Subject: Compact pneumatic cylinder, bore 12, stroke 15

Hello,

We make pneumatic components for machine builders. They need a small double-acting air cylinder, with two position switches, to push, clamp and stop small parts in indoor assembly machines. We expect to sell 60,000 a year. It is a middle-priced product: cost counts, but a leaking or unreliable cylinder costs us more.

The size is 12 mm bore and 15 mm stroke, +1/0 mm. At 0.5 MPa it must push with 40 N. It must move smoothly from 0.07 MPa, work up to 1.0 MPa and stand a proof pressure of 1.5 MPa. It moves a 0.17 kg tool at up to 500 mm/s, with no stop outside the cylinder, and carries 2 N of side load at the rod's nose. The tool has its own guide. Air temperature is -10 to 60 °C.

With the rod in, everything but the free leads must fit within 35 x 35 x 52 mm, and weigh under 70 g without leads. The machine holds it with two M3 cap screws, 22 mm apart on a diagonal, put in from either end. Air comes through M5 fittings to ISO 16030, and the tool is held by an M3 screw with 6 mm of thread.

The switches report both ends of the stroke, each with a lamp and a 1 m lead. They run on 24 V DC, though some customers supply anything from 4.5 to 28 V, and each drives a PNP input at up to 40 mA. They must be IP67, adjustable along the cylinder, and interchangeable with the switches our customers stock, which fit a 4.3 mm round groove with a 3.1 mm mouth.

We have our own machining, moulding, casting, pressing, finishing and electronics lines, and the usual suppliers of profiles, bar, sheet, wire, rubber and catalogue parts.

Regards,
Product management

## Design

**1. What the air and the tool do to the cylinder**

- Behind the piston the air has π/4 × 12² = 113 mm². That gives 57 N at 0.5 MPa and 113 N at 1.0 MPa. A 6 mm rod leaves 85 mm² on the way in: 42 and 85 N.
- At 0.07 MPa only 5.9 N is left to retract. Both moving seals must drag less than that together.
- The tool and about 11 g of moving parts carry ½ × 0.181 × 0.5² = 0.0226 J into each end. This load, not the pressure, sizes the stops.
- At proof pressure the piston can push 1.5 × 113 = 170 N onto the front closure.

**2. Two diagonals share the section**

The mounting screws must lie on a diagonal, so I give the other one to the switches. The body is 25 mm across flats. One corner is cut off 13.2 mm from the bore's axis and holds two grooves, 5.4 mm apart. The 4.6 mm wide lead blocks then stand side by side with 0.8 mm between them. The opposite corner is a rib with a third groove, for machines that hide the first corner.

Grooves in a flat would also fit, but the lead blocks would stand 7.5 mm beyond it. On the corner they stand less than 6 mm beyond two flats, in about 31 x 31 mm overall. The flats beside the rib are too narrow for M5 ports, so both ports go on one of the wide flats and the labels on the other.

**3. A closed rear and a ring at the front**

A blind bore needs one cover and one static seal; a tube with two covers needs two of each. A screwed M14 cover would leave 0.75 mm to the screw-head counterbores and would need locking. A retaining ring in a 13.6 mm groove leaves 0.95 mm and goes in with pliers.

The ring is open over 80°, so it bears on 280/360 × π/4 × (13.6² - 13²) = 9.7 mm². A single blow of 1,300 N would give 134 MPa there. The 1.2 mm lip in front is why the body is 6061-T6; I estimate that it holds 1.8 kN.

**4. Stopping 0.0226 J without breaking that lip**

If metal met metal and gave 0.05 mm, the peak would be 2 × 22.6 / 0.05 = 900 N plus twice the air's thrust, at every outward stroke, on a notched aluminium lip. Air cushions would soften it, but only about 5 mm of length is spare for both ends.

I use two identical urethane bumpers, each standing 0.9 mm proud of its metal boss. With an estimated stiffness k of 930 N/mm at 20 °C, the blow is 113 + √(113² + 2 × 930 × 22.6) = 350 N. Hot, at 520 N/mm, it is 300 N and the bumper gives 300/520 = 0.58 mm, so metal does not meet. A thin bumper on a long boss loses 0.07 + 0.025 + 0.05 = 0.145 mm of the 0.9 and still keeps 0.17 mm; one that stood 0.7 mm proud would lack 0.03 mm. Cold, the blow rises to about 500 N.

That leaves bosses 1.1 mm long. The bumper's foot is 0.6 mm thick, so that a 0.4 mm lip remains to hold it, and the rod's staked end lies 0.2 mm inside the piston's boss.

**5. Stacking the length**

From the front face:

| Item | mm |
|---|---|
| Lip and ring | 2.2 |
| Collar and bumper | 8.9 |
| Travel | 15.27 |
| Spacer with magnet | 4.2 |
| Piston and bumper | 8.43 |
| Rear wall | 4.0 |
| Body | 43.0 |

The rod's nose adds 3.5 mm. Travel is drawn at 15.27 because five cut faces at ±0.025 and two bumpers at ±0.07 can take away 0.265 mm. Faces at ±0.05 would need 15.4, and the longest pieces would then reach 16.23 mm with hot bumpers squeezed at 1.0 MPa.

**6. Guiding the rod without a bush**

The rod runs directly in the anodised collar, and the piston's lands are the second support. With the rod out, 2 N at the nose acts 21.5 mm before the collar's front bearing edge, and the lands lie 14.8 mm behind it. The piston takes 2.9 N and the collar 4.9 N. On the 0.9 mm strip before the rod seal that is under 1 MPa, so a bush would add a part for little.

**7. Sealing with little drag**

A U-ring seals the rod, because its lips press harder as pressure rises. The piston needs a seal that works both ways in a 1.5 mm groove, so it gets a narrow one with a round crown, squeezed 0.25 mm. I estimate 2 to 4.5 N of drag for the two. An O-ring seals the collar.

Each M5 port ends in a 1.2 mm drilling, which the piston seal never crosses in use. At 500 mm/s the air passes it at 113 × 500 / 1.13 = 50 m/s. It reaches the piston round the bumper's rim, 0.5 mm clear of the bore, and through four vents in its face.

**8. Seeing the piston through the wall**

A ring magnet rides between rod shoulder and piston, on a spacer whose hub is 0.2 mm longer than the magnet. The hub takes the blows; the brittle magnet takes none. Its middle rests 13.85 or 29.12 mm behind the face, and the sensors sit at 13.6 and 29.6 mm. A magnetoresistive sensor has no contacts to bounce at the stops, as a reed switch has.

At 120,000 switches a year we make them. A 4 mm stem slides in the groove. An M2.5 screw presses on the groove's floor and lifts the stem against both lips. At 0.05 N m it pushes with about 100 N and holds about 40 N along the groove. Resin fills the case, and a crimped band under its roof takes a pull on the lead.

**Making**

- Body: extruded 6061-T6, so grooves and rib come with the profile; then sawn, machined, honed, hard anodised and polished in the bore.
- Collar, piston, spacer: turned 6061-T6, with the critical faces cut in one chucking.
- Rod: 304 stainless, turned, milled and ground.
- Seals: moulded NBR, the piston seal parted away from its crown.
- Bumpers: moulded TPU, one tool for both ends.
- Switch: moulded PA6 body and cap, window of clear polyamide; die-cast zinc nut; FR4 board.
- Labels: die-cut polyester film.
- Bought: retaining ring, O-ring, magnet, crimp band, set screw, resin, lead cable.

**Assembly and service**

1. Put spacer, magnet and piston on the rod and stake its end. Add piston seal and bumper.
2. Fold the rod seal into the collar. Add O-ring and bumper.
3. Grease the bore, then push in the piston, the collar and the ring.
4. Test for leaks and for travel at 0.07 MPa. Apply the labels.
5. For each switch, thread the lead through the cap and the crimp band and solder it to the board. Slide the board into the body, glue in the window, crimp the band, glue on the cap, pot it from below and turn in the screw. Slide the switch into its groove and lock it.

For service, the ring comes out and a bolt in the rod's thread draws everything forward. Half a turn of its screw frees a switch.

**Check against the brief**

- Push of 40 N at 0.5 MPa: met, 57 N, which leaves 17 N for friction.
- Stroke 15 +1/0: met unloaded, 15.005 to 15.595 mm, with the five cut faces held to ±0.025 mm at some cost in machining. At 1.0 MPa the squeezed bumpers add up to (113 + 85) / 520 = 0.38 mm when hot, so the longest pieces reach 15.98 mm. This rests on an estimated stiffness and is still to be measured: bumpers 7% softer would pass 16 mm.
- Smooth from 0.07 MPa: to be tested; 5.9 N against an estimated 4.5 N, and any side load adds friction.
- 1.0 MPa working and 1.5 MPa proof: met by strength, 170 N against a 1.8 kN lip; leakage to be tested.
- 0.17 kg at 500 mm/s: lip load met for a single blow on the estimated stiffness, 500 N when cold against 1.8 kN. Fatigue at the groove's notch, struck at every outward stroke, is to be worked out before release. To be tested: the bumpers' life, and the 0.17 mm that they keep between metal and metal when hot and at the worst sizes, which bumpers a quarter softer than I estimate would almost use up.
- Side load 2 N: bearing pressure met, under 1 MPa against a yield strength of about 275 MPa; wear to be tested. Only 3.7 mm of bearing lies behind the rod seal, as the collar's boss is kept short for the bumper.
- -10 to 60 °C: to be tested, for the seals and bumpers above all.
- Size: met, about 31 x 31 x 46.5 mm.
- Mass: met, estimated 58 g with short lead ends.
- M3 mounting 22 mm apart, M5 ports, M3 tool thread with 6 mm of full thread, and 4.3 mm switch groove with a 3.1 mm mouth: met.
- Lamp and adjustment: met. The leads are cut to 1 m from bought cable.
- 24 V and 40 mA PNP: to be tested. Below 5 V the sensor is short of voltage behind its protection diode, so a 4.5 V supply is missed. It must give way to a sensor that needs 0.5 V less and still bears 28 V, which may cost more; whether one fits the board and answers to this magnet is to be checked. At 28 V and 60 °C one resistor may reach 86 °C.
- IP67: to be tested.
- Cost: not costed.

Trade-offs, of which the first and last stay open: there is no rod wiper, so this suits clean machines only, and I must ask you whether your customers' machines are clean enough. Each switch stays on over about 6 mm of travel, so it shows an end, not an exact position. A hot bumper under full pressure closes its vents to about the drilling's area. The wall outside each paired groove is only 0.56 mm, and thins further toward the edge of its lip. Its strength under the set screw's 100 N, and about 300 N at the most torque allowed, 0.15 N m, has yet to be calculated; if it falls short, the wall must be thicker or the torque lower.

I have yet to put the other sensor into the model that follows. The switch can't be released without it.

design.py (build123d, millimetres) builds the pieces and their assembly, and ends with product, the parts list, where each made piece names the folder of its shop programs. Its other words: bodies: what moves as one, the first standing still; joins: how the copies of a body hold; joints: a tree, each at 0 in the pose drawn; flexible: thin and springy; stops: copies that meet at the end of a range; cables: drawn only; order: each copy with the way it comes from, and how far; show: about six seconds of the product at work; stands: false if it is held, hung or bolted down; mounted: what a wall, door or bench holds; set: formed after fitting; in_place: wound, tied or threaded where it sits; carries: the load of its use; yearly: how many are made in a year; spec: the ratings, loads, sizes and flows of such a product; drives: what moves each axis; tools: tool points with their payload; tolerances: datums, sizes and fits that matter, by piece.

FILE: design.py
"""Compact double-acting air cylinder, bore 12, stroke 15, with two solid-state position switches."""
from math import cos, pi, radians, sin, sqrt, tan

from build123d import *


# Round pieces lie along Z with their front face at z = 0. A name that ends in _AT is a depth behind the body's front face, rod in.
BORE, STROKE, ROD = 12, 15, 6
TRAVEL = STROKE + 0.27  # from bumper to bumper: the stroke is 15 +1/0, whatever the pieces' scatter, with 0.4 left for the bumpers' squeeze
WORKING_MPA, MOST_MPA, PROOF_MPA = 0.5, 1.0, 1.5
AREA = pi * BORE**2 / 4
IMPACT_N = 1300  # a single blow that collar, ring and groove are built for; the bumpers keep the allowed 0.022 J well below it
BREAK, CHAMFER = 0.2, 0.3  # broken edges, lead-ins
LEAD_IN = 30  # degrees, on every edge that a seal passes
FIT = {  # ISO 286 bands on the sizes below. They hold after coating: the programs cut to the middle of the band, with room for the coat
    "bore": "H8", "piston": "h8", "pilot": "h8", "recess": "H9", "flange": "h10", "ring groove": "H11", "bearing": "H7", "rod": "h7",
    "seal root": "h9", "gasket root": "h9", "gland": "H9", "spacer": "h11", "hub": "h10", "spacer hole": "H11", "spigot": "h5", "piston hole": "H6"}

# Body. Its section is laid out on the diagonals: the mounting holes on one, the switch grooves on the other.
SIDE, LENGTH, CORNER_R = 25, 43, 3
DIAGONAL = 45
CREST = 13.2  # from the bore's axis to the face with two grooves
SHOULDER, RIB_W, RIB_TIP, RIB_R = 7.8, 8, 14.2, 0.6
GROOVE_D, GROOVE_MOUTH, GROOVE_OUT, GROOVE_PITCH = 4.3, 3.1, 11.15, 5.4
LIP_R, MOUTH_R, ROOT_R = 0.15, 0.4, 0.2
BOLT_PITCH, BOLT_D, CBORE_D, CBORE_DEEP = 22, 3.5, 6.5, 3.5  # for ISO 4762 M3, from either end
CBORE_BREAK, BOLT_CHAMFER = 0.2, 0.4
RECESS_D, RECESS_CHAMFER = 13, 0.3
RING_GROOVE_D, RING_GROOVE_W, RING_AT = 13.6, 1.1, 1.2  # DIN 472 groove for a 13 mm bore; at its least depth the 6061-T6 lip bears 1.8 kN
STEP_AT, STEP_LEAD = 4.2, 0.25  # stops the collar as it is pushed in; the bore's lead-in
FLOOR_AT = 39  # closed rear wall
PORT_AT = (11, LENGTH - 6.5)  # front and rear, on the left flat
PORT_D, PORT_PITCH, PORT_THREAD, PORT_DRILLED, ORIFICE_D = 5, 0.8, 4.8, 6, 1.2  # M5 x 0.8: 4 of full thread for an ISO 16030 stud that seals on the flat, and the tap's lead of one pitch
POINT = 140  # carbide drills

# Retaining ring
RING_T, RING_BACK, RING_TIP = 1, 1.4, 0.9  # thickness; width opposite the gap (narrower than DIN 472) and beside the eyes
EYE_D, EYE_LUG, EYE_OUT, EYE_ANGLE, RING_TURN, EYE_BLEND = 1.4, 2.9, 5.2, 40, 257, 0.8

# Bumper, as moulded: urethane, 95 Shore A. One sits on the collar's inner end and one on the piston's back.
BUMPER_D, BUMPER_T = 11, 2  # the ports' air passes round it
BUMPER_ID, BUMPER_FOOT, BUMPER_ROOM = 7.5, 0.6, 8.5  # its foot is stretched into a groove; behind the foot it stands clear of the boss
VENTS, VENT_W, VENT_DEEP = 4, 1, 0.5  # let the air across its face while it is pressed
BOSS_D, BOSS_L, BOSS_ROOT, BOSS_GROOVE_W = 8.2, 1.1, 7.6, 0.7  # the grooved boss that holds it, alike on collar and piston
BUMPER_PROUD = BUMPER_T - BOSS_L  # what it can give before metal meets

# Collar
COLLAR_AT = RING_AT + RING_T  # the air holds it against the ring
STOP_AT = 11.1  # its bumper's face, the stop of the outward stroke
COLLAR_PLAY = 0.2  # before the step, so that the ring always finds its groove
COLLAR_L, FLANGE_L = STOP_AT - BUMPER_PROUD - COLLAR_AT, STEP_AT - COLLAR_AT - COLLAR_PLAY
FLANGE_D, PILOT_D = RECESS_D - 0.1, BORE - 0.06
GASKET_ID, GASKET_CORD = 10, 1
GASKET_ROOT, GASKET_W, GASKET_Z = 10.5, 1.4, 4.5  # squeezes the cord 12 to 29% over all limits
GLAND_D, GLAND_W, GLAND_Z = 9, 2.4, 1.4  # the rod seal's groove

# Rod seal, as moulded
CUP_L, CUP_HEEL, CUP_PLAY, CUP_FLARE, CUP_LIP, CUP_NOTCH = 2.1, 1.2, 0.03, 0.17, 0.5, 0.8

# Piston, magnet and spacer
SPACER_AT = STOP_AT + TRAVEL
MAGNET_D, MAGNET_HOLE, MAGNET_T = 11.5, 7, 2.5  # 6.6 mT at the sensors
SPACER_D, SPACER_T, SPACER_HOLE = 11.6, 1.5, 4.1  # its flange meets the front bumper
HUB_D, HUB_L = MAGNET_HOLE - 0.15, MAGNET_T + 0.2  # the hub takes the end impacts and the magnet lies free
PISTON_AT = SPACER_AT + SPACER_T + HUB_L
PISTON_D, PISTON_L, PISTON_HOLE = BORE - 0.08, FLOOR_AT - BUMPER_PROUD - PISTON_AT, 4
LAND, SEAL_ROOT, SEAL_GROOVE_W = 1.5, 8, 1.5
SKIRT_D, PISTON_SINK = 11, 6.2  # lets the rear port's air behind the piston

# Piston seal, as moulded: 70 Shore A, its height held to 0.05. It presses on the bore with about 21 N.
# Greased, piston seal and rod seal together drag 2 to 4.5 N; at the least pressure, 0.07 MPa, the air gives 5.9 N in and 7.9 N out.
SEAL_ID, SEAL_OD, SEAL_FOOT_W, SEAL_FOOT_H, SEAL_WEB = 7.9, 12.4, 1.3, 0.6, 0.8  # squeezed 0.25
SEAL_RIBS, SEAL_RIB_W, SEAL_RIB_D = 6, 0.8, 11.2  # keep it upright, with grease between them

# Piston rod
NOSE = 3.5  # stands before the body, rod in
ROD_D, ROD_L = ROD - 0.04, NOSE + SPACER_AT
FLATS, FLATS_L, FLATS_TURN, NOSE_CHAMFER = 5, 3, 18, 0.25
FLATS_STEP = 0.2  # the square part of each flat's shoulder, which passes inside the rod seal's lip; a ramp lifts the lip over the rest
TOOL_D, TOOL_PITCH, TOOL_THREAD, TOOL_DRILLED, TOOL_SINK = 3, 0.5, 7, 8, 3.3  # M3 x 0.5 for the tool; 6 of full thread and the tap's lead
SPIGOT_D, STAKE_D = PISTON_HOLE + 0.03, 5.8  # pressed into the piston and staked by orbital riveting
SPIGOT_L = PISTON_AT + PISTON_L - SPACER_AT - (PISTON_SINK - STAKE_D) / 2

# Switch: X runs from the stem's tip to the lead block, Z out of the groove from the stem's axis.
# Its case is a body (the stem) and a cap (the lead block). Board and lead go in from behind, and the case is filled with resin from below.
SWITCH_L, STEM_W, STEM_TOP = 20, 2.8, 2.6
STEM_D = 4  # fills the round groove
BLOCK_L, BLOCK_W, BLOCK_TOP, BLOCK_FOOT, BLOCK_WAIST, BLOCK_R = 7.5, 4.6, 9.3, 3.3, 4.3, 0.3
BLOCK_X, GUSSET = SWITCH_L - BLOCK_L, BLOCK_FOOT - STEM_TOP
PROP_X, PROP_W = (13.7, 15.5), 0.7  # ribs under the block's shoulders
SEAM_W, SEAM_H = 0.2, 0.05  # parting seam down the cap's back
DRAFT, SHUT_OFF, GLUE = 0.5, 4, 0.05  # degrees on cores, and where two cores meet; bond line
CAP_END, CAP_ROOF, CAP_ROOM_W = 0.75, 0.8, STEM_W + 2 * GLUE  # walls, and the room between the sides
TONGUE_X, TONGUE_TOP = BLOCK_X + CAP_END + GLUE, 4.2  # the stem's walls stand up into the cap
STEM_L = SWITCH_L - CAP_END  # the cap's back reaches down and shuts the stem's end
ROOM_X, ROOM_W, ROOM_FLOOR, ROOM_ROOF = 4.9, 1.75, -1.2, 2  # the board's slot
ROOF_END, ROOF_LEAD = 13.05, 0.4  # before this the slot is open below, behind it above
RESIN_Z = -1.7  # filled to here, clear of the groove's floor
SCREW_X, SCREW_HOLE, SCREW_SINK = 1.8, 2.6, 3
NOTCH_W, NOTCH_Z = 1.5, 1.15  # the neck's sides are notched down to this height at the screw, where they would be 0.1 thick
NUT_L, TAIL_L, TAIL_W, TAIL_T = 2 * SCREW_X, 0.7, (1.4, 2), 0.8  # a half-round nut under the tip takes the thread; it is moulded in by its dovetail
SCREW_D, SCREW_PITCH, SCREW_L, SCREW_POINT, SLOT_W, SLOT_DEEP = 2.5, 0.45, 4, 1.5, 0.4, 0.9  # goes in from above, and backs right out
BACK_OFF, SCREW_OUT = 180, 5 * 360  # degrees that free the switch, and the screw itself; it is tightened to 0.05 N m (0.15 at most), and then holds about 40 N along the groove
WINDOW_X, WINDOW_L, WINDOW_W = 9.9, 3.6, 1.6
WINDOW_TONGUE = 0.7
LEAD_D, LEAD_X, CORE_D = 2.6, 14.8, 0.8
LEAD_END = 4.7  # the jacket reaches 4.6 into the block, and the resin bonds to it
BAND_ID, BAND_T, BAND_L, BAND_EAR = 2.3, 0.25, 1.2, 1.5  # crimped into the jacket; its ear lies under the cap's roof and takes a pull on the lead
LEAD_RISE, LEAD_SWAY = (13, 30), ((1.7, 0.6), (2, 1.6))
STRIPPED, CORE_COLOURS = 9, ("brown", "blue", "black")
TIP_AT = (5.4, 37.8)  # the front switch points forward, the rear one backward
# The screw lifts the stem until it bears on both lips of the groove.
LIFT = sqrt(GROOVE_D**2 - GROOVE_MOUTH**2) / 2 - sqrt(STEM_D**2 - GROOVE_MOUTH**2) / 2

# Switch board: stands on edge in the switch, with the switch's X as its x and the switch's Z as its y.
BOARD_T, BOARD_R = 0.8, 0.5
BOARD_X, BOARD_Y = (5, 13.3, 16.2, 19.2), (-1.15, 1.95, 4.4, 7.2)  # three steps: in the stem, under the lead, beside the lead
PAD_X, PAD_Y, PAD_SIZE = (14.2, 15.2, 16.2), 3.2, (0.75, 1.4)  # brown, blue and black core
PACKAGES = {"TDFN-6": (3.3, 3.1, 0.8), "SOT-323": (2.7, 2.4, 1.2), "SOD-523": (2, 0.9, 0.6), "0402": (1.6, 0.8, 0.75)}  # with their solder
PARTS = {  # package, x, y, turn
    "U1": ("TDFN-6", 8.2, 0.4, 180),
    "C1": ("0402", 11.2, -0.3, 0),
    "D2": ("0402", 11.2, 1.1, 0),  # lamp
    "R1": ("0402", 13.2, 1.1, 0),
    "D1": ("SOD-523", 14.85, 1.1, 90),  # Schottky, against reversed supply
    "R2": ("0402", 17.8, 3.1, 0),
    "D3": ("SOD-523", 16.85, -0.3, 180),  # clamps a relay's surge
    "Q1": ("SOT-323", 17.7, 5.3, 90),  # PNP output
}

# Labels: width, length, corner radius, x of the middle, depth of the middle.
FILM = 0.1
RATING_LABEL = (11, 20, 0.3, 3.6, 24.3)
MODEL_LABEL = (7.8, 27, 0.8, -1.4, 21.5)

BELOW = (Align.CENTER, Align.CENTER, Align.MAX)
ABOVE = (Align.CENTER, Align.CENTER, Align.MIN)
ON_DIAGONALS = Plane.XY.rotated((0, 0, DIAGONAL))
BOLTS = [(ON_DIAGONALS * Pos(side * BOLT_PITCH / 2, 0)).position for side in (1, -1)]
BOARD_PLACE = Location((0, BOARD_T, 0), (90, 0, 0))


def ramp(rise):
    """Length of a seal's lead-in that rises so far."""
    return rise / tan(radians(LEAD_IN))


def point(d):
    """Length of a drill's point."""
    return d / 2 / tan(radians(POINT / 2))


def lean(height, angle=DRAFT):
    """How far a drafted wall leans over that height."""
    return height * tan(radians(angle))


def half_section(*corners):
    """A face through (radius, z) corners, to be revolved about Z."""
    with BuildSketch(Plane.XZ, mode=Mode.PRIVATE) as section:
        Polygon(*corners, align=None)
    return section.sketch


def tapped_hole(d, pitch, thread, drilled, sink, flat=False):
    """Half section of a blind tapped hole that goes down from z = 0."""
    core = d - pitch
    return half_section((0, 0), (sink / 2, 0), (d / 2, (d - sink) / 2), (d / 2, -thread), (core / 2, -thread), (core / 2, -drilled), (0, -drilled - (0 if flat else point(core))))


def body_section():
    """The extruded profile, before it is turned onto the diagonal."""
    with BuildSketch(mode=Mode.PRIVATE) as section:
        Rectangle(SIDE, SIDE, rotation=DIAGONAL)
        fillet(section.vertices().filter_by_position(Axis.Y, -1, 1), CORNER_R)
        with Locations((0, -RIB_TIP)):
            Rectangle(2 * SIDE, RIB_TIP + CREST, align=(Align.CENTER, Align.MIN), mode=Mode.INTERSECT)
        # A V channel on each side of the rib
        with Locations(*[(side * (RIB_W + SIDE) / 2, -SHOULDER) for side in (1, -1)]):
            Rectangle(SIDE, SIDE, align=(Align.CENTER, Align.MAX), mode=Mode.SUBTRACT)
        # Switch grooves
        for x, way in ((GROOVE_PITCH / 2, 1), (-GROOVE_PITCH / 2, 1), (0, -1)):
            with Locations((x, way * GROOVE_OUT)):
                Circle(GROOVE_D / 2, mode=Mode.SUBTRACT)
            with Locations((x, way * (GROOVE_OUT + GROOVE_D / 2))):
                Rectangle(GROOVE_MOUTH, GROOVE_D, mode=Mode.SUBTRACT)

        def corners(y):
            return section.vertices().filter_by_position(Axis.Y, y - 0.01, y + 0.01).sort_by(lambda v: abs(v.X))

        fillet(corners(-RIB_TIP)[2:] + corners(RIB_W / 2 - SIDE / sqrt(2)), RIB_R)
        fillet(corners(-RIB_TIP)[:2], MOUTH_R)
        fillet(corners(-SHOULDER), ROOT_R)
        fillet(corners(CREST), LIP_R)
    return section.sketch


def make_body():
    with BuildPart() as body:
        extrude(ON_DIAGONALS * body_section(), -LENGTH)
        # Bore, collar recess and ring groove
        revolve(half_section(
            (0, 0), (RECESS_D / 2 + RECESS_CHAMFER, 0), (RECESS_D / 2, -RECESS_CHAMFER), (RECESS_D / 2, -STEP_AT),
            (BORE / 2 + STEP_LEAD, -STEP_AT), (BORE / 2, -STEP_AT - ramp(STEP_LEAD)), (BORE / 2, -FLOOR_AT), (0, -FLOOR_AT)), Axis.Z, mode=Mode.SUBTRACT)
        with Locations((0, 0, -RING_AT)):
            Cylinder(RING_GROOVE_D / 2, RING_GROOVE_W, align=BELOW, mode=Mode.SUBTRACT)
        # Mounting holes, counterbored from both ends
        for end in (Plane.XY, Plane((0, 0, -LENGTH), z_dir=(0, 0, -1))):
            with Locations(*[Pos(bolt) * Location(end) for bolt in BOLTS]):
                CounterSinkHole(CBORE_D / 2, CBORE_D / 2 + CBORE_BREAK, CBORE_DEEP, 90)
                with Locations((0, 0, -CBORE_DEEP)):
                    CounterSinkHole(BOLT_D / 2, BOLT_D / 2 + BOLT_CHAMFER, LENGTH / 2, 90)
        # Air ports, each with a small drilling into the bore
        port = revolve(tapped_hole(PORT_D, PORT_PITCH, PORT_THREAD, PORT_DRILLED, PORT_D + 2 * BREAK, flat=True), Axis.Z, mode=Mode.PRIVATE)
        with Locations(*[Plane((-SIDE / 2, 0, -at), z_dir=(-1, 0, 0)) for at in PORT_AT]):
            add(port, mode=Mode.SUBTRACT)
            Cylinder(ORIFICE_D / 2, SIDE / 2, align=BELOW, mode=Mode.SUBTRACT)
    return body.part


def boss_outline(length):
    """A bumper's boss at the back of a piece so long, from its end to the bumper's seat."""
    return [(BOSS_D / 2 - CHAMFER, -length), (BOSS_D / 2, CHAMFER - length), (BOSS_D / 2, BOSS_L - length)]


def boss_groove(length):
    """Half section of the groove in that boss, for the bumper's foot."""
    seat = BOSS_L - length
    return half_section((BOSS_ROOT / 2, seat), (BOSS_ROOT / 2, seat - BOSS_GROOVE_W), (BOSS_D / 2, seat - BOSS_GROOVE_W), (BOSS_D / 2, seat))


def collar_outline():
    """The collar's outside, from its inner end to its face."""
    return [*boss_outline(COLLAR_L), (PILOT_D / 2 - CHAMFER, BOSS_L - COLLAR_L), (PILOT_D / 2, BOSS_L - COLLAR_L + ramp(CHAMFER)),
            (PILOT_D / 2, -FLANGE_L), (FLANGE_D / 2, -FLANGE_L), (FLANGE_D / 2, 0)]


def make_collar():
    with BuildPart() as collar:
        revolve(half_section(*collar_outline(), (ROD / 2 + CHAMFER, 0), (ROD / 2, -ramp(CHAMFER)),
                             (ROD / 2, ramp(CHAMFER) - COLLAR_L), (ROD / 2 + CHAMFER, -COLLAR_L)), Axis.Z)
        # Grooves for the rod seal, the tube gasket and the bumper
        with Locations((0, 0, -GLAND_Z)):
            Cylinder(GLAND_D / 2, GLAND_W, align=BELOW, mode=Mode.SUBTRACT)
        with BuildSketch(Plane.XY.offset(-GASKET_Z)):
            Circle(FLANGE_D / 2)
            Circle(GASKET_ROOT / 2, mode=Mode.SUBTRACT)
        extrude(amount=-GASKET_W, mode=Mode.SUBTRACT)
        revolve(boss_groove(COLLAR_L), Axis.Z, mode=Mode.SUBTRACT)
    return collar.part


def make_piston_rod(staked=True):
    """As staked, or with the straight spigot of the same volume that it has before."""
    r, head = SPIGOT_D / 2, STAKE_D / 2
    rise, end = head - r, -ROD_L - SPIGOT_L
    spare = rise * ((r * r + r * head + head * head) / (3 * r * r) - 1)
    tail = [(r, end + rise), (head, end), (0, end)] if staked else [(r, end - spare + BREAK), (r - BREAK, end - spare), (0, end - spare)]
    with BuildPart() as rod:
        revolve(half_section((0, 0), (ROD_D / 2 - NOSE_CHAMFER, 0), (ROD_D / 2, -ramp(NOSE_CHAMFER)), (ROD_D / 2, -ROD_L), (r, -ROD_L), *tail), Axis.Z)
        revolve(tapped_hole(TOOL_D, TOOL_PITCH, TOOL_THREAD, TOOL_DRILLED, TOOL_SINK), Axis.Z, mode=Mode.SUBTRACT)
        # Spanner flats, each with a ramp for the rod seal
        flat, step = FLATS / 2, FLATS / 2 + FLATS_STEP
        with BuildSketch(Plane.XZ):
            Polygon((flat, 0), (flat, -FLATS_L), (step, -FLATS_L), (ROD, -FLATS_L - ramp(ROD - step)), (ROD, 0), align=None)
            mirror(about=Plane.YZ)
        extrude(amount=ROD, both=True, mode=Mode.SUBTRACT)
    return rod.part


def piston_outline():
    """The piston's outside, from its back to its front."""
    lands = 2 * LAND + SEAL_GROOVE_W
    return [*boss_outline(PISTON_L), (SKIRT_D / 2 - BREAK, BOSS_L - PISTON_L), (SKIRT_D / 2, BOSS_L + BREAK - PISTON_L),
            (SKIRT_D / 2, -lands - ramp((PISTON_D - SKIRT_D) / 2)), (PISTON_D / 2, -lands), (PISTON_D / 2, -BREAK), (PISTON_D / 2 - BREAK, 0)]


def make_piston():
    sink = (PISTON_SINK - PISTON_HOLE) / 2
    with BuildPart() as piston:
        revolve(half_section(*piston_outline(), (PISTON_HOLE / 2 + CHAMFER, 0), (PISTON_HOLE / 2, -CHAMFER),
                             (PISTON_HOLE / 2, sink - PISTON_L), (PISTON_SINK / 2, -PISTON_L)), Axis.Z)
        with BuildSketch(Plane.XY.offset(-LAND)):
            Circle(BORE / 2)
            Circle(SEAL_ROOT / 2, mode=Mode.SUBTRACT)
        extrude(amount=-SEAL_GROOVE_W, mode=Mode.SUBTRACT)
        revolve(boss_groove(PISTON_L), Axis.Z, mode=Mode.SUBTRACT)
    return piston.part


def make_bumper():
    """Its seat at z = 0, and the face that is struck toward -Z."""
    with BuildPart() as bumper:
        Cylinder(BUMPER_D / 2, BUMPER_T, align=BELOW)
        CounterSinkHole(BUMPER_ID / 2, BUMPER_ID / 2 + BREAK, BUMPER_T, 90)
        with Locations((0, 0, -BUMPER_FOOT)):
            Cylinder(BUMPER_ROOM / 2, BUMPER_T, align=BELOW, mode=Mode.SUBTRACT)
        # Vents across the face
        with BuildSketch(Plane.XY.offset(-BUMPER_T)):
            with PolarLocations(BUMPER_D / 2, VENTS):
                Rectangle(BUMPER_D - BUMPER_ID, VENT_W)
        extrude(amount=VENT_DEEP, mode=Mode.SUBTRACT)
    return bumper.part


def spacer_outline():
    """The spacer's outside, from its hub to its flange."""
    end = -SPACER_T - HUB_L
    return [(HUB_D / 2 - BREAK, end), (HUB_D / 2, end + BREAK), (HUB_D / 2, -SPACER_T), (SPACER_D / 2, -SPACER_T), (SPACER_D / 2, -BREAK), (SPACER_D / 2 - BREAK, 0)]


def make_magnet_spacer():
    with BuildPart() as spacer:
        revolve(half_section(*spacer_outline(), (SPACER_HOLE / 2 + BREAK, 0), (SPACER_HOLE / 2, -BREAK), (SPACER_HOLE / 2, -SPACER_T - HUB_L)), Axis.Z)
    return spacer.part


def make_magnet():
    with BuildPart() as magnet:
        Cylinder(MAGNET_D / 2, MAGNET_T, align=BELOW)
        Hole(MAGNET_HOLE / 2)
    return magnet.part


def make_rod_seal():
    """U-ring with its heel at z = 0 and its lips toward the pressure."""
    inner, outer = ROD / 2, GLAND_D / 2
    with BuildPart() as seal:
        with BuildSketch(Plane.XZ) as section:
            Polygon((inner + CUP_PLAY, 0), (inner + CUP_PLAY, -CUP_HEEL), (inner - CUP_FLARE, -CUP_L), (inner - CUP_FLARE + CUP_LIP, -CUP_L),
                    ((inner + outer) / 2, CUP_NOTCH - CUP_L), (outer + CUP_FLARE - CUP_LIP, -CUP_L), (outer + CUP_FLARE, -CUP_L),
                    (outer - CUP_PLAY, -CUP_HEEL), (outer - CUP_PLAY, 0), align=None)
            fillet(section.vertices().sort_by_distance(((inner + outer) / 2, CUP_NOTCH - CUP_L))[0], BREAK)
        revolve(axis=Axis.Z)
    return seal.part


def make_piston_seal():
    """Narrow double-acting seal with a round crown, its middle plane at z = 0."""
    with BuildPart() as seal:
        with BuildSketch(Plane.XZ):
            with Locations((SEAL_ID / 2, 0)):
                Rectangle(SEAL_FOOT_H, SEAL_FOOT_W, align=(Align.MIN, Align.CENTER))
                Rectangle((SEAL_OD - SEAL_ID - SEAL_WEB) / 2, SEAL_WEB, align=(Align.MIN, Align.CENTER))
            with Locations(((SEAL_OD - SEAL_WEB) / 2, 0)):
                Circle(SEAL_WEB / 2)
        revolve(axis=Axis.Z)
        with BuildSketch():
            with PolarLocations(SEAL_ID / 2 + BREAK, SEAL_RIBS):
                Rectangle((SEAL_RIB_D - SEAL_ID) / 2 - BREAK, SEAL_RIB_W, align=(Align.MIN, Align.CENTER))
        extrude(amount=SEAL_FOOT_W / 2, both=True)
    return seal.part


def make_tube_gasket():
    with BuildPart() as gasket:
        Torus((GASKET_ID + GASKET_CORD) / 2, GASKET_CORD / 2)
    return gasket.part


def make_retaining_ring():
    """As it sits in its groove, the gap toward +X."""
    shift = (RING_BACK - RING_TIP) / (1 + cos(radians(EYE_ANGLE)))
    eyes = [(EYE_OUT * cos(radians(EYE_ANGLE)), side * EYE_OUT * sin(radians(EYE_ANGLE))) for side in (1, -1)]
    with BuildPart() as ring:
        with BuildSketch() as outline:
            Circle(RING_GROOVE_D / 2)
            with Locations((shift, 0)):
                Circle(RING_GROOVE_D / 2 - RING_BACK + shift, mode=Mode.SUBTRACT)
            Polygon((0, 0), *[(2 * x, 2 * y) for x, y in eyes[::-1]], align=None, mode=Mode.SUBTRACT)
            with Locations(*eyes):
                Circle(EYE_LUG / 2)
                Circle(EYE_D / 2, mode=Mode.SUBTRACT)
            # Each lug blends into the ring's inner edge
            fillet(outline.face().outer_wire().vertices().filter_by(lambda v: abs(v.Y) > eyes[0][1] + EYE_LUG / 4).sort_by(Axis.X)[:2], EYE_BLEND)
        extrude(amount=-RING_T)
    return ring.part


def make_switch_board():
    (x0, x1, x2, x3), (y0, y1, y2, y3) = BOARD_X, BOARD_Y
    with BuildPart() as board:
        with BuildSketch() as outline:
            Polygon((x0, y0), (x3, y0), (x3, y3), (x2, y3), (x2, y2), (x1, y2), (x1, y1), (x0, y1), align=None)
            fillet(outline.vertices(), BOARD_R)
        extrude(amount=BOARD_T)
    return board.part


def make_lamp_window():
    """In the switch's coordinates: it stands on the board's edge, flush with the stem."""
    with BuildPart() as window:
        with BuildSketch(Plane.XY.offset(STEM_TOP)):
            with Locations((WINDOW_X, 0)):
                RectangleRounded(WINDOW_L, WINDOW_W, BLOCK_R)
        extrude(amount=BOARD_Y[1] - STEM_TOP)
        # A tongue leads the light up from the lamp
        package, x, z, _ = PARTS["D2"]
        with Locations((x, 0, z + PACKAGES[package][1] / 2)):
            Box(WINDOW_TONGUE, WINDOW_TONGUE, BOARD_Y[1] - z, align=(Align.CENTER, Align.MAX, Align.MIN))
    return window.part


def slot_core(narrow, wide, *corners):
    """A core of the board's slot through (x, z) corners, drafted from z = narrow to z = wide."""
    half, flared = ROOM_W / 2, ROOM_W / 2 + lean(abs(wide - narrow))
    with BuildPart(mode=Mode.PRIVATE) as core:
        with BuildSketch(Plane.XZ):
            Polygon(*corners, align=None)
        extrude(amount=STEM_W, both=True)
        with BuildSketch(Plane.YZ):
            Polygon((-half, narrow), (half, narrow), (flared, wide), (-flared, wide), align=None)
        extrude(amount=SWITCH_L, both=True, mode=Mode.INTERSECT)
    return core.part


def slot_cores():
    """The board's slot: its front part is cored from below, its rear part from above"""
    low, lead = -STEM_D / 2, ROOM_ROOF + ROOF_LEAD

    def meet(z):
        return ROOF_END + lean(BLOCK_FOOT - z, SHUT_OFF), z

    below = slot_core(lead, low, (ROOM_X - lean(ROOM_ROOF - low), low), meet(low), meet(lead), (meet(lead)[0] - ramp(ROOF_LEAD), ROOM_ROOF), (ROOM_X, ROOM_ROOF))
    above = slot_core(ROOM_FLOOR, TONGUE_TOP, meet(ROOM_FLOOR), (STEM_L, ROOM_FLOOR), (STEM_L + lean(TONGUE_TOP - ROOM_FLOOR, SHUT_OFF), TONGUE_TOP), meet(TONGUE_TOP))
    return below, above


def dovetail():
    """The nut's anchor, seen from above."""
    root, end = TAIL_W
    with BuildSketch(mode=Mode.PRIVATE) as tail:
        Polygon((NUT_L, -root / 2), (NUT_L + TAIL_L, -end / 2), (NUT_L + TAIL_L, end / 2), (NUT_L, root / 2), align=None)
    return tail.sketch


def make_switch_nut(hole=SCREW_D):
    """In the switch's coordinates: the lower half of the stem's tip, tapped or with its cored hole"""
    with BuildPart() as nut:
        with BuildSketch(Plane.YZ):
            Circle(STEM_D / 2)
            split(bisect_by=Plane.XZ)
        extrude(amount=NUT_L)
        fillet(nut.edges().filter_by(GeomType.CIRCLE).group_by(Axis.X)[0], BREAK)
        extrude(dovetail(), TAIL_T, dir=(0, 0, -1))
        with Locations((SCREW_X, 0)):
            Hole(hole / 2)
    return nut.part


def make_switch_body():
    cores = slot_cores()
    with BuildPart() as stem:
        # Round foot
        with BuildSketch(Plane.YZ):
            Circle(STEM_D / 2)
        extrude(amount=STEM_L)
        # Neck, with the gusset and the tongue that the cap sits on
        with BuildSketch(Plane.XZ):
            Polygon((0, 0), (STEM_L, 0), (STEM_L, TONGUE_TOP), (TONGUE_X, TONGUE_TOP), (TONGUE_X, BLOCK_FOOT), (BLOCK_X, BLOCK_FOOT),
                    (BLOCK_X - GUSSET, STEM_TOP), (0, STEM_TOP), align=None)
        extrude(amount=STEM_W / 2, both=True)
        crest = stem.edges().filter_by(lambda e: e.center().Z > STEM_TOP - BREAK and 0 < e.center().X < BLOCK_X and abs(e.center().Y) > STEM_W / 4)
        fillet(stem.faces().sort_by(Axis.X)[0].edges() + crest, BREAK)
        chamfer(stem.edges().filter_by(Axis.X).group_by(Axis.Z)[-1], BREAK)
        add(cores, mode=Mode.SUBTRACT)
        # The window's opening
        with BuildSketch(Plane.XY.offset(ROOM_ROOF)):
            with Locations((WINDOW_X, 0)):
                RectangleRounded(WINDOW_L + GLUE, WINDOW_W + GLUE, BLOCK_R)
        extrude(amount=STEM_TOP - ROOM_ROOF, mode=Mode.SUBTRACT)
        # The screw's way down to the nut
        with Locations((SCREW_X, 0, STEM_TOP)):
            CounterSinkHole(SCREW_HOLE / 2, SCREW_SINK / 2, STEM_TOP, 90)
        with BuildSketch(Plane.XZ):
            with Locations((SCREW_X, STEM_TOP)):
                SlotOverall(2 * (STEM_TOP - NOTCH_Z), NOTCH_W, rotation=90)
        extrude(amount=STEM_D, both=True, mode=Mode.SUBTRACT)
        # The nut's room
        Box(NUT_L, 2 * STEM_D, STEM_D, align=(Align.MIN, Align.CENTER, Align.MAX), mode=Mode.SUBTRACT)
        extrude(dovetail(), TAIL_T, dir=(0, 0, -1), mode=Mode.SUBTRACT)
    return stem.part


def cap_room():
    """The room in the cap, carried on down past the stem's end"""
    roof = BLOCK_TOP - CAP_ROOF
    with BuildPart(mode=Mode.PRIVATE) as room:
        with BuildSketch(Plane.XY.offset(roof)):
            with Locations((BLOCK_X + BLOCK_L / 2, 0)):
                Rectangle(BLOCK_L - 2 * CAP_END, CAP_ROOM_W)
        extrude(amount=-roof - STEM_D, taper=-DRAFT)
    return room.part


def make_switch_cap():
    room = cap_room()
    with BuildPart() as cap:
        # Lead block
        with BuildSketch(Plane.YZ.offset(BLOCK_X)):
            half = [(STEM_W / 2, BLOCK_FOOT), (BLOCK_W / 2, BLOCK_WAIST), (BLOCK_W / 2, BLOCK_TOP)]
            Polygon(*half, *[(-y, z) for y, z in half[::-1]], align=None)
        extrude(amount=BLOCK_L)
        fillet(cap.edges().filter_by_position(Axis.Z, BLOCK_WAIST + 1, BLOCK_TOP), BLOCK_R)
        # Ribs under the shoulders
        with Locations(*[(x, 0, BLOCK_FOOT) for x in PROP_X]):
            Box(PROP_W, BLOCK_W, BLOCK_WAIST - BLOCK_FOOT, align=ABOVE)
        # The back runs on down in the stem's section
        with BuildSketch(Plane.YZ.offset(SWITCH_L)):
            Circle(STEM_D / 2)
            Rectangle(STEM_W, BLOCK_FOOT, align=(Align.CENTER, Align.MIN))
        extrude(amount=-CAP_END)
        with Locations((SWITCH_L, 0, 0)):
            Box(SEAM_H, SEAM_W, BLOCK_TOP - BLOCK_R, align=(Align.MIN, Align.CENTER, Align.MIN))
        add(room, mode=Mode.SUBTRACT)
        # The lead's hole is snug, and flared so that the lead bends over no edge
        with Locations((LEAD_X, 0, BLOCK_TOP)):
            CounterSinkHole(LEAD_D / 2, LEAD_D / 2 + BREAK, CAP_ROOF, 2 * LEAD_IN)
    return cap.part


def make_lead_band():
    """As crimped, in the switch's coordinates: its ear rests on the board's top edge"""
    with BuildPart() as band:
        with BuildSketch(Plane.XY.offset(BOARD_Y[3])):
            with Locations((LEAD_X, 0)):
                Circle(BAND_ID / 2 + BAND_T)
                Rectangle(BAND_ID / 2 + BAND_T + BAND_EAR, 2 * BAND_T, align=(Align.MIN, Align.CENTER))
                Circle(BAND_ID / 2, mode=Mode.SUBTRACT)
        extrude(amount=BAND_L)
    return band.part


def make_potting():
    """The resin as cured: all the room in the case that board, parts, window, band and lead leave"""
    cores, room, cap = slot_cores(), cap_room(), make_switch_cap()
    inside = [BOARD_PLACE * make_switch_board(), make_lamp_window(), make_lead_band()]
    with BuildPart() as resin:
        add(room)
        split(bisect_by=Plane.XY.offset(TONGUE_TOP))
        add(cores)
        split(bisect_by=Plane.XY.offset(RESIN_Z))
        add([cap, *inside], mode=Mode.SUBTRACT)
        for package, x, y, turn in PARTS.values():
            with Locations(BOARD_PLACE * Location((x, y, BOARD_T), turn)):
                Box(*PACKAGES[package], align=ABOVE, mode=Mode.SUBTRACT)
        # The lead's jacket, and its three cores side by side down to their pads
        with Locations((LEAD_X, 0, LEAD_END)):
            Cylinder(LEAD_D / 2, BLOCK_TOP - LEAD_END, align=ABOVE, mode=Mode.SUBTRACT)
        foot = PAD_Y - PAD_SIZE[1] / 2
        with BuildSketch(Plane.XZ):
            Polygon((PAD_X[0] - CORE_D / 2, foot), (PAD_X[2] + CORE_D / 2, foot), (PAD_X[2] + CORE_D / 2, PAD_Y), (LEAD_X + 1.5 * CORE_D, LEAD_END + BREAK),
                    (LEAD_X - 1.5 * CORE_D, LEAD_END + BREAK), align=None)
        extrude(amount=CORE_D, mode=Mode.SUBTRACT)
    return resin.part


def make_set_screw():
    with BuildPart() as screw:
        Cylinder(SCREW_D / 2, SCREW_L, align=BELOW)
        chamfer(screw.edges().filter_by(GeomType.CIRCLE).sort_by(Axis.Z)[0], (SCREW_D - SCREW_POINT) / 2)
        Box(SLOT_W, SCREW_D, SLOT_DEEP, align=BELOW, mode=Mode.SUBTRACT)
    return screw.part


def label(width, length, corner):
    with BuildPart() as film:
        with BuildSketch():
            RectangleRounded(width, length, corner)
        extrude(amount=FILM)
    return film.part


def make_rating_label():
    return label(*RATING_LABEL[:3])


def make_model_label():
    return label(*MODEL_LABEL[:3])


AXIS = Location((0, 0, SIDE / 2), (90, 0, 0))
SWITCHES = [AXIS * Rot(0, 0, DIAGONAL) * Location(Plane((side * GROOVE_PITCH / 2, GROOVE_OUT + LIFT, -at), x_dir=(0, 0, -side), z_dir=(0, 1, 0)))
            for side, at in zip((1, -1), TIP_AT)]
SCREW_PLACE = Pos(SCREW_X, 0, SCREW_L - LIFT - sqrt(GROOVE_D**2 - SCREW_POINT**2) / 2)


def at(depth, turn=0):
    """On the bore's axis, so far behind the front face."""
    return AXIS * Location((0, 0, -depth), turn)

if __name__ == "__main__":
    switch_body, switch_cap, switch_board, lamp_window = make_switch_body(), make_switch_cap(), make_switch_board(), make_lamp_window()
    switch_nut, lead_band, potting, set_screw = make_switch_nut(), make_lead_band(), make_potting(), make_set_screw()
    bumper = make_bumper()
    assembly = Compound(children=[
        at(0) * make_body(),  # Body-1
        at(COLLAR_AT) * make_collar(),  # Collar-1
        at(RING_AT, RING_TURN) * make_retaining_ring(),  # Retaining ring-1
        at(COLLAR_AT + GLAND_Z) * make_rod_seal(),  # Rod seal-1
        at(COLLAR_AT + GASKET_Z + GASKET_W / 2) * make_tube_gasket(),  # Tube gasket-1
        at(-NOSE, FLATS_TURN) * make_piston_rod(),  # Piston rod-1
        at(SPACER_AT) * make_magnet_spacer(),  # Magnet spacer-1
        at(SPACER_AT + SPACER_T) * make_magnet(),  # Magnet-1
        at(PISTON_AT) * make_piston(),  # Piston-1
        at(PISTON_AT + LAND + SEAL_GROOVE_W / 2) * make_piston_seal(),  # Piston seal-1
        *[at(face - BUMPER_T) * bumper for face in (STOP_AT, FLOOR_AT)],  # Bumper
        *[place * switch_body for place in SWITCHES],  # Switch body
        *[place * switch_nut for place in SWITCHES],  # Switch nut
        *[place * switch_cap for place in SWITCHES],  # Switch cap
        *[place * BOARD_PLACE * switch_board for place in SWITCHES],  # Switch board
        *[place * lamp_window for place in SWITCHES],  # Lamp window
        *[place * lead_band for place in SWITCHES],  # Lead band
        *[place * potting for place in SWITCHES],  # Potting
        *[place * SCREW_PLACE * set_screw for place in SWITCHES],  # Set screw
        Pos(*RATING_LABEL[3:], SIDE) * make_rating_label(),  # Rating label-1
        Pos(*MODEL_LABEL[3:], SIDE + FILM) * make_model_label(),  # Model label-1
    ])


def lead(body, place, sway):
    """A switch's lead: the jacket, and each core from its pad into the jacket and out of the free end."""
    up = Vector(-1, 0, 1).normalized()
    aside = Vector(1, 0, 1).normalized() * sway[0] + Vector(0, sway[1], 0)
    near, far = LEAD_RISE

    def on_switch(*spot):
        return (place * Pos(spot)).position

    def cable(d, finish, *stations):
        return {"d": d, "finish": finish, "through": [[body, list(spot), list(way.normalized())] for spot, way in stations]}

    mouth, way = on_switch(LEAD_X, 0, BLOCK_TOP), up * near + aside
    end = mouth + way * far / near
    cables = [cable(LEAD_D, "#b9baab plastic", (on_switch(LEAD_X, 0, LEAD_END), up), (mouth, way), (end, way))]
    for k, (x, colour) in enumerate(zip(PAD_X, CORE_COLOURS)):
        fan = Vector(0, k - 1, 0)
        pad, jacket = on_switch(x, -CORE_D / 2, PAD_Y), on_switch(LEAD_X + (k - 1) * CORE_D, -CORE_D / 2, LEAD_END)
        cables += [cable(CORE_D, f"{colour} plastic", (pad, jacket - pad), (jacket, jacket - pad)),
                   cable(CORE_D, f"{colour} plastic", (end + fan * CORE_D, way), (end + way.normalized() * STRIPPED + fan * 3 * CORE_D, way + fan * 4))]
    return cables


def setting(n, place, tip_to_end):
    """A switch's screw, and its slide along the groove and out of either end once the screw is backed off."""
    frame = Plane(place)
    return [{"name": f"lock {n}", "type": "screw", "on": f"switch {n}", "moves": f"screw {n}", "at": list((place * SCREW_PLACE).position),
             "axis": list(frame.z_dir), "pitch": SCREW_PITCH, "range": [0, SCREW_OUT], "comes_out": True},
            {"name": f"setting {n}", "type": "slide", "on": "cylinder", "moves": f"switch {n}", "at": list(frame.origin), "axis": list(-frame.x_dir),
             "range": [tip_to_end - LENGTH, tip_to_end + SWITCH_L], "after": {f"lock {n}": BACK_OFF}, "comes_out": True, "holds_by": [f"Set screw-{n}", "Body-1"]}]


def fit(name, d, depth, **more):
    """A round face's band, so far behind its piece's front face."""
    return {"at": [0, d / 2, -depth], "size": FIT[name], **more}


product = {
    "name": "Compact pneumatic cylinder, bore 12, stroke 15, with two position switches",
    "yearly": 60000,
    "pieces": {
        "Body": {"folder": "body", "material": "aluminium 6061-T6", "finish": "#a3a49e anodised aluminium"},
        "Collar": {"folder": "collar", "material": "aluminium 6061-T6", "finish": "#8d8b7c anodised aluminium"},
        "Piston rod": {"folder": "piston_rod", "material": "stainless steel 304", "finish": "stainless steel", "set": True},
        "Piston": {"folder": "piston", "material": "aluminium 6061-T6", "finish": "aluminium"},
        "Magnet spacer": {"folder": "magnet_spacer", "material": "aluminium 6061-T6", "finish": "aluminium"},
        "Rod seal": {"folder": "rod_seal", "material": "rubber NBR", "finish": "black rubber"},
        "Piston seal": {"folder": "piston_seal", "material": "rubber NBR", "finish": "black rubber"},
        "Bumper": {"folder": "bumper", "material": "TPU", "finish": "#c9a45c rubber"},
        "Switch body": {"folder": "switch_body", "material": "PA6", "finish": "#d3d4c0 plastic"},
        "Switch nut": {"folder": "switch_nut", "material": "zinc", "finish": "nickel",
                       "threads": [{"male": False, "d": SCREW_D, "pitch": SCREW_PITCH, "from": [SCREW_X, 0, 0], "to": [SCREW_X, 0, -STEM_D / 2]}]},
        "Switch cap": {"folder": "switch_cap", "material": "PA6", "finish": "#d3d4c0 plastic"},
        "Switch board": {"folder": "switch_board", "material": "FR4", "finish": "green"},
        "Lamp window": {"folder": "lamp_window", "material": "PA6", "finish": "clear"},  # a transparent polyamide
        "Rating label": {"folder": "rating_label", "material": "PET", "finish": "#858583 plastic"},
        "Model label": {"folder": "model_label", "material": "PET", "finish": "#97989a plastic"},
        "Tube gasket": {"bought": f"ORING {GASKET_ID}x{GASKET_CORD}", "material": "rubber NBR", "finish": "black rubber"},
        "Retaining ring": {"bought": f"internal retaining ring (circlip) {RECESS_D} x {RING_T}, narrow section", "material": "spring steel", "finish": "blackened steel", "flexible": True, "grams": 0.35},
        "Magnet": {"bought": f"bonded NdFeB ring magnet {MAGNET_D} x {MAGNET_HOLE} x {MAGNET_T} (+-0.05), poled along its axis", "material": "bonded magnet", "finish": "#4a3528 plastic", "grams": 1},
        "Lead band": {"bought": f"brass crimp band with an ear, for a {LEAD_D} mm lead", "material": "brass C260", "finish": "brass", "grams": 0.03},
        "Potting": {"bought": "two-part epoxy potting resin, cured at 60 C", "material": "epoxy resin", "finish": "#d3d4c0 plastic", "grams": 0.11},
        "Set screw": {"bought": f"slotted set screw ISO 4766 M{SCREW_D}x{SCREW_L} with a locking patch", "material": "stainless steel 304", "finish": "stainless steel", "grams": 0.14,
                      "threads": [{"male": True, "d": SCREW_D, "pitch": SCREW_PITCH, "from": [0, 0, 0], "to": [0, 0, -SCREW_L]}]},
    },
    "bodies": {"cylinder": ["Body-1"], "rod": ["Piston rod-1", "Magnet spacer-1", "Magnet-1", "Piston-1", "Piston seal-1", "Bumper-2"],
               **{f"switch {n}": [f"{piece}-{n}" for piece in ("Switch body", "Switch nut", "Switch cap", "Switch board", "Lamp window", "Lead band", "Potting")] for n in (1, 2)},
               **{f"screw {n}": [f"Set screw-{n}"] for n in (1, 2)}},
    "joins": [["Piston rod-1", "Piston-1", "press"], ["Piston rod-1", "Piston-1", "stake"], ["Retaining ring-1", "Body-1", "snap"],
              ["Bumper-1", "Collar-1", "snap"], ["Bumper-2", "Piston-1", "snap"],
              ["Rating label-1", "Body-1", "glue"], ["Model label-1", "Rating label-1", "glue"], ["Model label-1", "Body-1", "glue"],
              *[[f"Switch body-{n}", f"Switch nut-{n}", "overmould"] for n in (1, 2)],
              *[[f"{piece}-{n}", f"Switch body-{n}", "glue"] for n in (1, 2) for piece in ("Switch cap", "Lamp window")],  # keeps the liquid resin in
              *[[f"Potting-{n}", f"{piece}-{n}", "glue"] for n in (1, 2) for piece in ("Switch body", "Switch cap", "Switch board", "Lead band")]],
    # Air drives the slide. Nothing drives or stops the turn: the round rod spins freely in its seals.
    "joints": [{"name": "stroke", "type": "turn-slide", "on": "cylinder", "moves": "rod", "at": [0, 0, SIDE / 2], "axis": [0, -1, 0], "range": {"slide": [0, TRAVEL]}},
               *setting(1, SWITCHES[0], TIP_AT[0]), *setting(2, SWITCHES[1], LENGTH - TIP_AT[1])],
    "stops": [{"joint": "stroke.slide", "at": 0, "between": ["Bumper-2", "Body-1"]}, {"joint": "stroke.slide", "at": TRAVEL, "between": ["Magnet spacer-1", "Bumper-1"]}],
    # The ratings are for extending, at 0.5 and 1.0 MPa; retracting, the rod takes a quarter of the area and leaves 42 and 85 N
    "drives": [{"joint": "stroke.slide", "by": ["Body-1", "Piston-1"], "rated": round(WORKING_MPA * AREA), "peak": round(MOST_MPA * AREA), "speed": 500, "brake": False}],
    "tools": [{"on": "Piston rod-1", "at": [0, -NOSE, SIDE / 2], "payload_kg": 0.17}],  # 0.022 J at full speed
    # Air: 0.07 to 1.0 MPa from the machine's 5/2 valve; the rear port extends the rod, the front port retracts it. The machine's dump valve is the stop.
    # Rail: 24 V DC (4.5 to 28) from the machine's controller, 50 mA a switch, on the brown (+) and blue (0 V) cores of 0.15 mm2.
    # Front switch (rod out) and rear switch (rod in): each drives one PNP input of the controller, 40 mA at most, on its black core.
    "cables": [cable for n, place, sway in zip((1, 2), SWITCHES, LEAD_SWAY) for cable in lead(f"switch {n}", place, sway)],
    "order": [
        {"group": "piston", "steps": [
            {"put": ["Piston rod-1"]},
            {"put": ["Magnet spacer-1"], "from": [0, 1, 0], "travel": 15},
            {"put": ["Magnet-1"], "from": [0, 1, 0], "travel": 15},
            {"put": ["Piston-1"], "from": [0, 1, 0], "travel": 12},
            {"put": ["Piston seal-1"], "from": [0, 1, 0], "travel": 10},
            {"put": ["Bumper-2"], "from": [0, 1, 0], "travel": 5}]},  # greased, and pushed foot first over the boss
        {"group": "collar", "steps": [
            {"put": ["Collar-1"]},
            {"put": ["Rod seal-1"], "from": [0, -1, 0], "travel": 6},  # a three-pin seal tool holds it folded, lips inward, and lets it go in its groove
            {"put": ["Tube gasket-1"], "from": [0, 1, 0], "travel": 8},
            {"put": ["Bumper-1"], "from": [0, 1, 0], "travel": 5}]},
        *[{"group": f"switch {n}", "steps": [
            {"put": [f"Switch nut-{n}"]},
            {"put": [f"Switch body-{n}"], "from": [-1, 0, 1], "travel": 8},  # not pushed on, but moulded over the nut
            {"put": [f"Switch board-{n}"], "from": [0, back, 0], "travel": 18},  # with its lead, which is threaded through the cap and soldered first
            {"put": [f"Lamp window-{n}"], "from": [-1, 0, 1], "travel": 8},
            {"put": [f"Lead band-{n}"], "from": [-1, 0, 1], "travel": 8},
            {"put": [f"Switch cap-{n}"], "from": [-1, 0, 1], "travel": 14},
            {"put": [f"Potting-{n}"], "in_place": "poured"},  # under vacuum, into the upturned stem's open underside
            {"put": [f"Set screw-{n}"], "from": [-1, 0, 1], "travel": 8}]} for n, back in ((1, 1), (2, -1))],
        {"put": ["Body-1"]},
        {"put": ["@piston"], "from": [0, -1, 0], "travel": 45},
        {"put": ["@collar"], "from": [0, -1, 0], "travel": 20},  # over the greased nose and the ramps of its flats
        {"put": ["Retaining ring-1"], "from": [0, -1, 0], "travel": 8},
        {"put": ["Rating label-1"], "from": [0, 0, 1], "travel": 5},
        {"put": ["Model label-1"], "from": [0, 0, 1], "travel": 5},
        {"put": ["@switch 1"], "from": [0, -1, 0], "travel": 30},
        {"put": ["@switch 2"], "from": [0, 1, 0], "travel": 30}],
    "show": [{"move": {"stroke.slide": TRAVEL}, "seconds": 1.2}, {"light": True, "seconds": 0.8}, {"move": {"stroke.slide": 0}, "seconds": 1.2},
             {"move": {"stroke.slide": TRAVEL}, "seconds": 0.4}, {"light": True, "seconds": 0.8}, {"move": {"stroke.slide": 0}, "seconds": 0.4}, {"light": True, "seconds": 0.8}],
    "stands": False, "mounted": ["Body-1"],  # two M3 bolts of the machine that it works in
    "carries": [{"on": ["Piston rod-1"], "newtons": round(MOST_MPA * AREA), "way": [0, 1, 0]}],
    # Least and most play: piston 0.08 to 0.13, pilot 0.06 to 0.11, flange 0.1 to 0.21, rod 0.04 to 0.06, hub in the magnet 0.1 to 0.26.
    "tolerances": {
        "Body": {"general": "ISO 2768-mK", "datums": [[0, SIDE / 2 - 2, 0], [BORE / 2, 0, -LENGTH / 2]],
                 "features": [fit("bore", BORE, LENGTH / 2, ra=0.4), fit("recess", RECESS_D, STEP_AT - 1), fit("ring groove", RING_GROOVE_D, RING_AT + RING_T / 2),
                              {"at": [0, 0, -FLOOR_AT], "place": 0.025}, {"at": [RECESS_D / 2 - 0.1, 0, -STEP_AT], "place": 0.05},
                              {"at": [RECESS_D / 2 + 0.1, 0, -RING_AT], "place": 0.025}, {"at": [RECESS_D / 2 + 0.1, 0, -RING_AT - RING_GROOVE_W], "place": 0.05}]},
        "Piston rod": {"general": "ISO 2768-mK", "features": [fit("rod", ROD_D, ROD_L / 2, ra=0.2), fit("spigot", SPIGOT_D, ROD_L + SPIGOT_L / 2)]},
        "Piston": {"general": "ISO 2768-mK",
                   "features": [fit("piston hole", PISTON_HOLE, PISTON_L / 2), fit("piston", PISTON_D, LAND / 2, ra=0.8), fit("piston", PISTON_D, 1.5 * LAND + SEAL_GROOVE_W, ra=0.8),
                                fit("seal root", SEAL_ROOT, LAND + SEAL_GROOVE_W / 2, ra=0.8), {"at": [BUMPER_D / 2 - 1, 0, BOSS_L - PISTON_L], "place": 0.025},
                                {"at": [BOSS_D / 2 - 2 * CHAMFER, 0, -PISTON_L], "place": 0.05},
                                *[{"at": [SEAL_ROOT / 2 + 1, 0, -depth], "place": 0.05} for depth in (LAND, LAND + SEAL_GROOVE_W)]]},
        "Collar": {"general": "ISO 2768-mK", "datums": [[GLAND_D / 2, 0, 0]],
                   "features": [fit("flange", FLANGE_D, FLANGE_L / 2), *[fit("pilot", PILOT_D, depth) for depth in (GASKET_Z - BREAK, GASKET_Z + GASKET_W + BREAK)],
                                *[fit("bearing", ROD, depth, ra=0.8) for depth in (GLAND_Z - BREAK, COLLAR_L - BOSS_L)],
                                fit("gasket root", GASKET_ROOT, GASKET_Z + GASKET_W / 2, ra=0.8), fit("gland", GLAND_D, GLAND_Z + GLAND_W / 2, ra=0.8),
                                {"at": [RECESS_D / 2 - 2 * BREAK, 0, -FLANGE_L], "place": 0.05}, {"at": [BUMPER_D / 2 - 1, 0, BOSS_L - COLLAR_L], "place": 0.025},
                                {"at": [BOSS_D / 2 - 2 * CHAMFER, 0, -COLLAR_L], "place": 0.05}]},
        "Bumper": {"datums": [[BUMPER_D / 2 - 1, 0, 0]], "features": [{"at": [BUMPER_D / 2 - 1, VENT_W, -BUMPER_T], "place": 0.07}]},
        "Magnet spacer": {"general": "ISO 2768-mK", "datums": [[HUB_D / 2, 0, 0]],
                          "features": [fit("spacer", SPACER_D, SPACER_T / 2), fit("hub", HUB_D, SPACER_T + HUB_L / 2), fit("spacer hole", SPACER_HOLE, HUB_L / 2),
                                       {"at": [MAGNET_D / 2 - 1, 0, -SPACER_T], "place": 0.05}, {"at": [HUB_D / 2 - 2 * BREAK, 0, -SPACER_T - HUB_L], "place": 0.025}]}},
    "spec": {
        "grams": 58,  # 55 for the cylinder, and an estimate for two switches with short leads; 83 with both whole leads
        "volts": 24, "ip": 67,  # of the switches
        "celsius": [-10, 60], "ambient": 60,
        "size": [None, NOSE + LENGTH, None],
        "work": [{"drive": "stroke.slide", "by": "fluid", "out": "stroke.slide", "travel": STROKE, "newtons": 40, "rated": round(WORKING_MPA * AREA)}],
        "mates": [["Body-1", f"PCD {BOLT_PITCH}"], ["Body-1", "M5"], ["Piston rod-1", "M3"]],
        "loads": [{"in": "Body-1", "bar": 10 * PROOF_MPA}, {"on": "Collar-1", "newtons": IMPACT_N, "way": [0, -1, 0]}],
        "flows": [{"of": "air", "bar": 10 * MOST_MPA, "bore": 1, "in": [1 - SIDE / 2, depth, SIDE / 2], "out": [-(BORE + inner) / 4, depth, SIDE / 2]}
                  for depth, inner in zip(PORT_AT, (BUMPER_D, SKIRT_D))]},
}
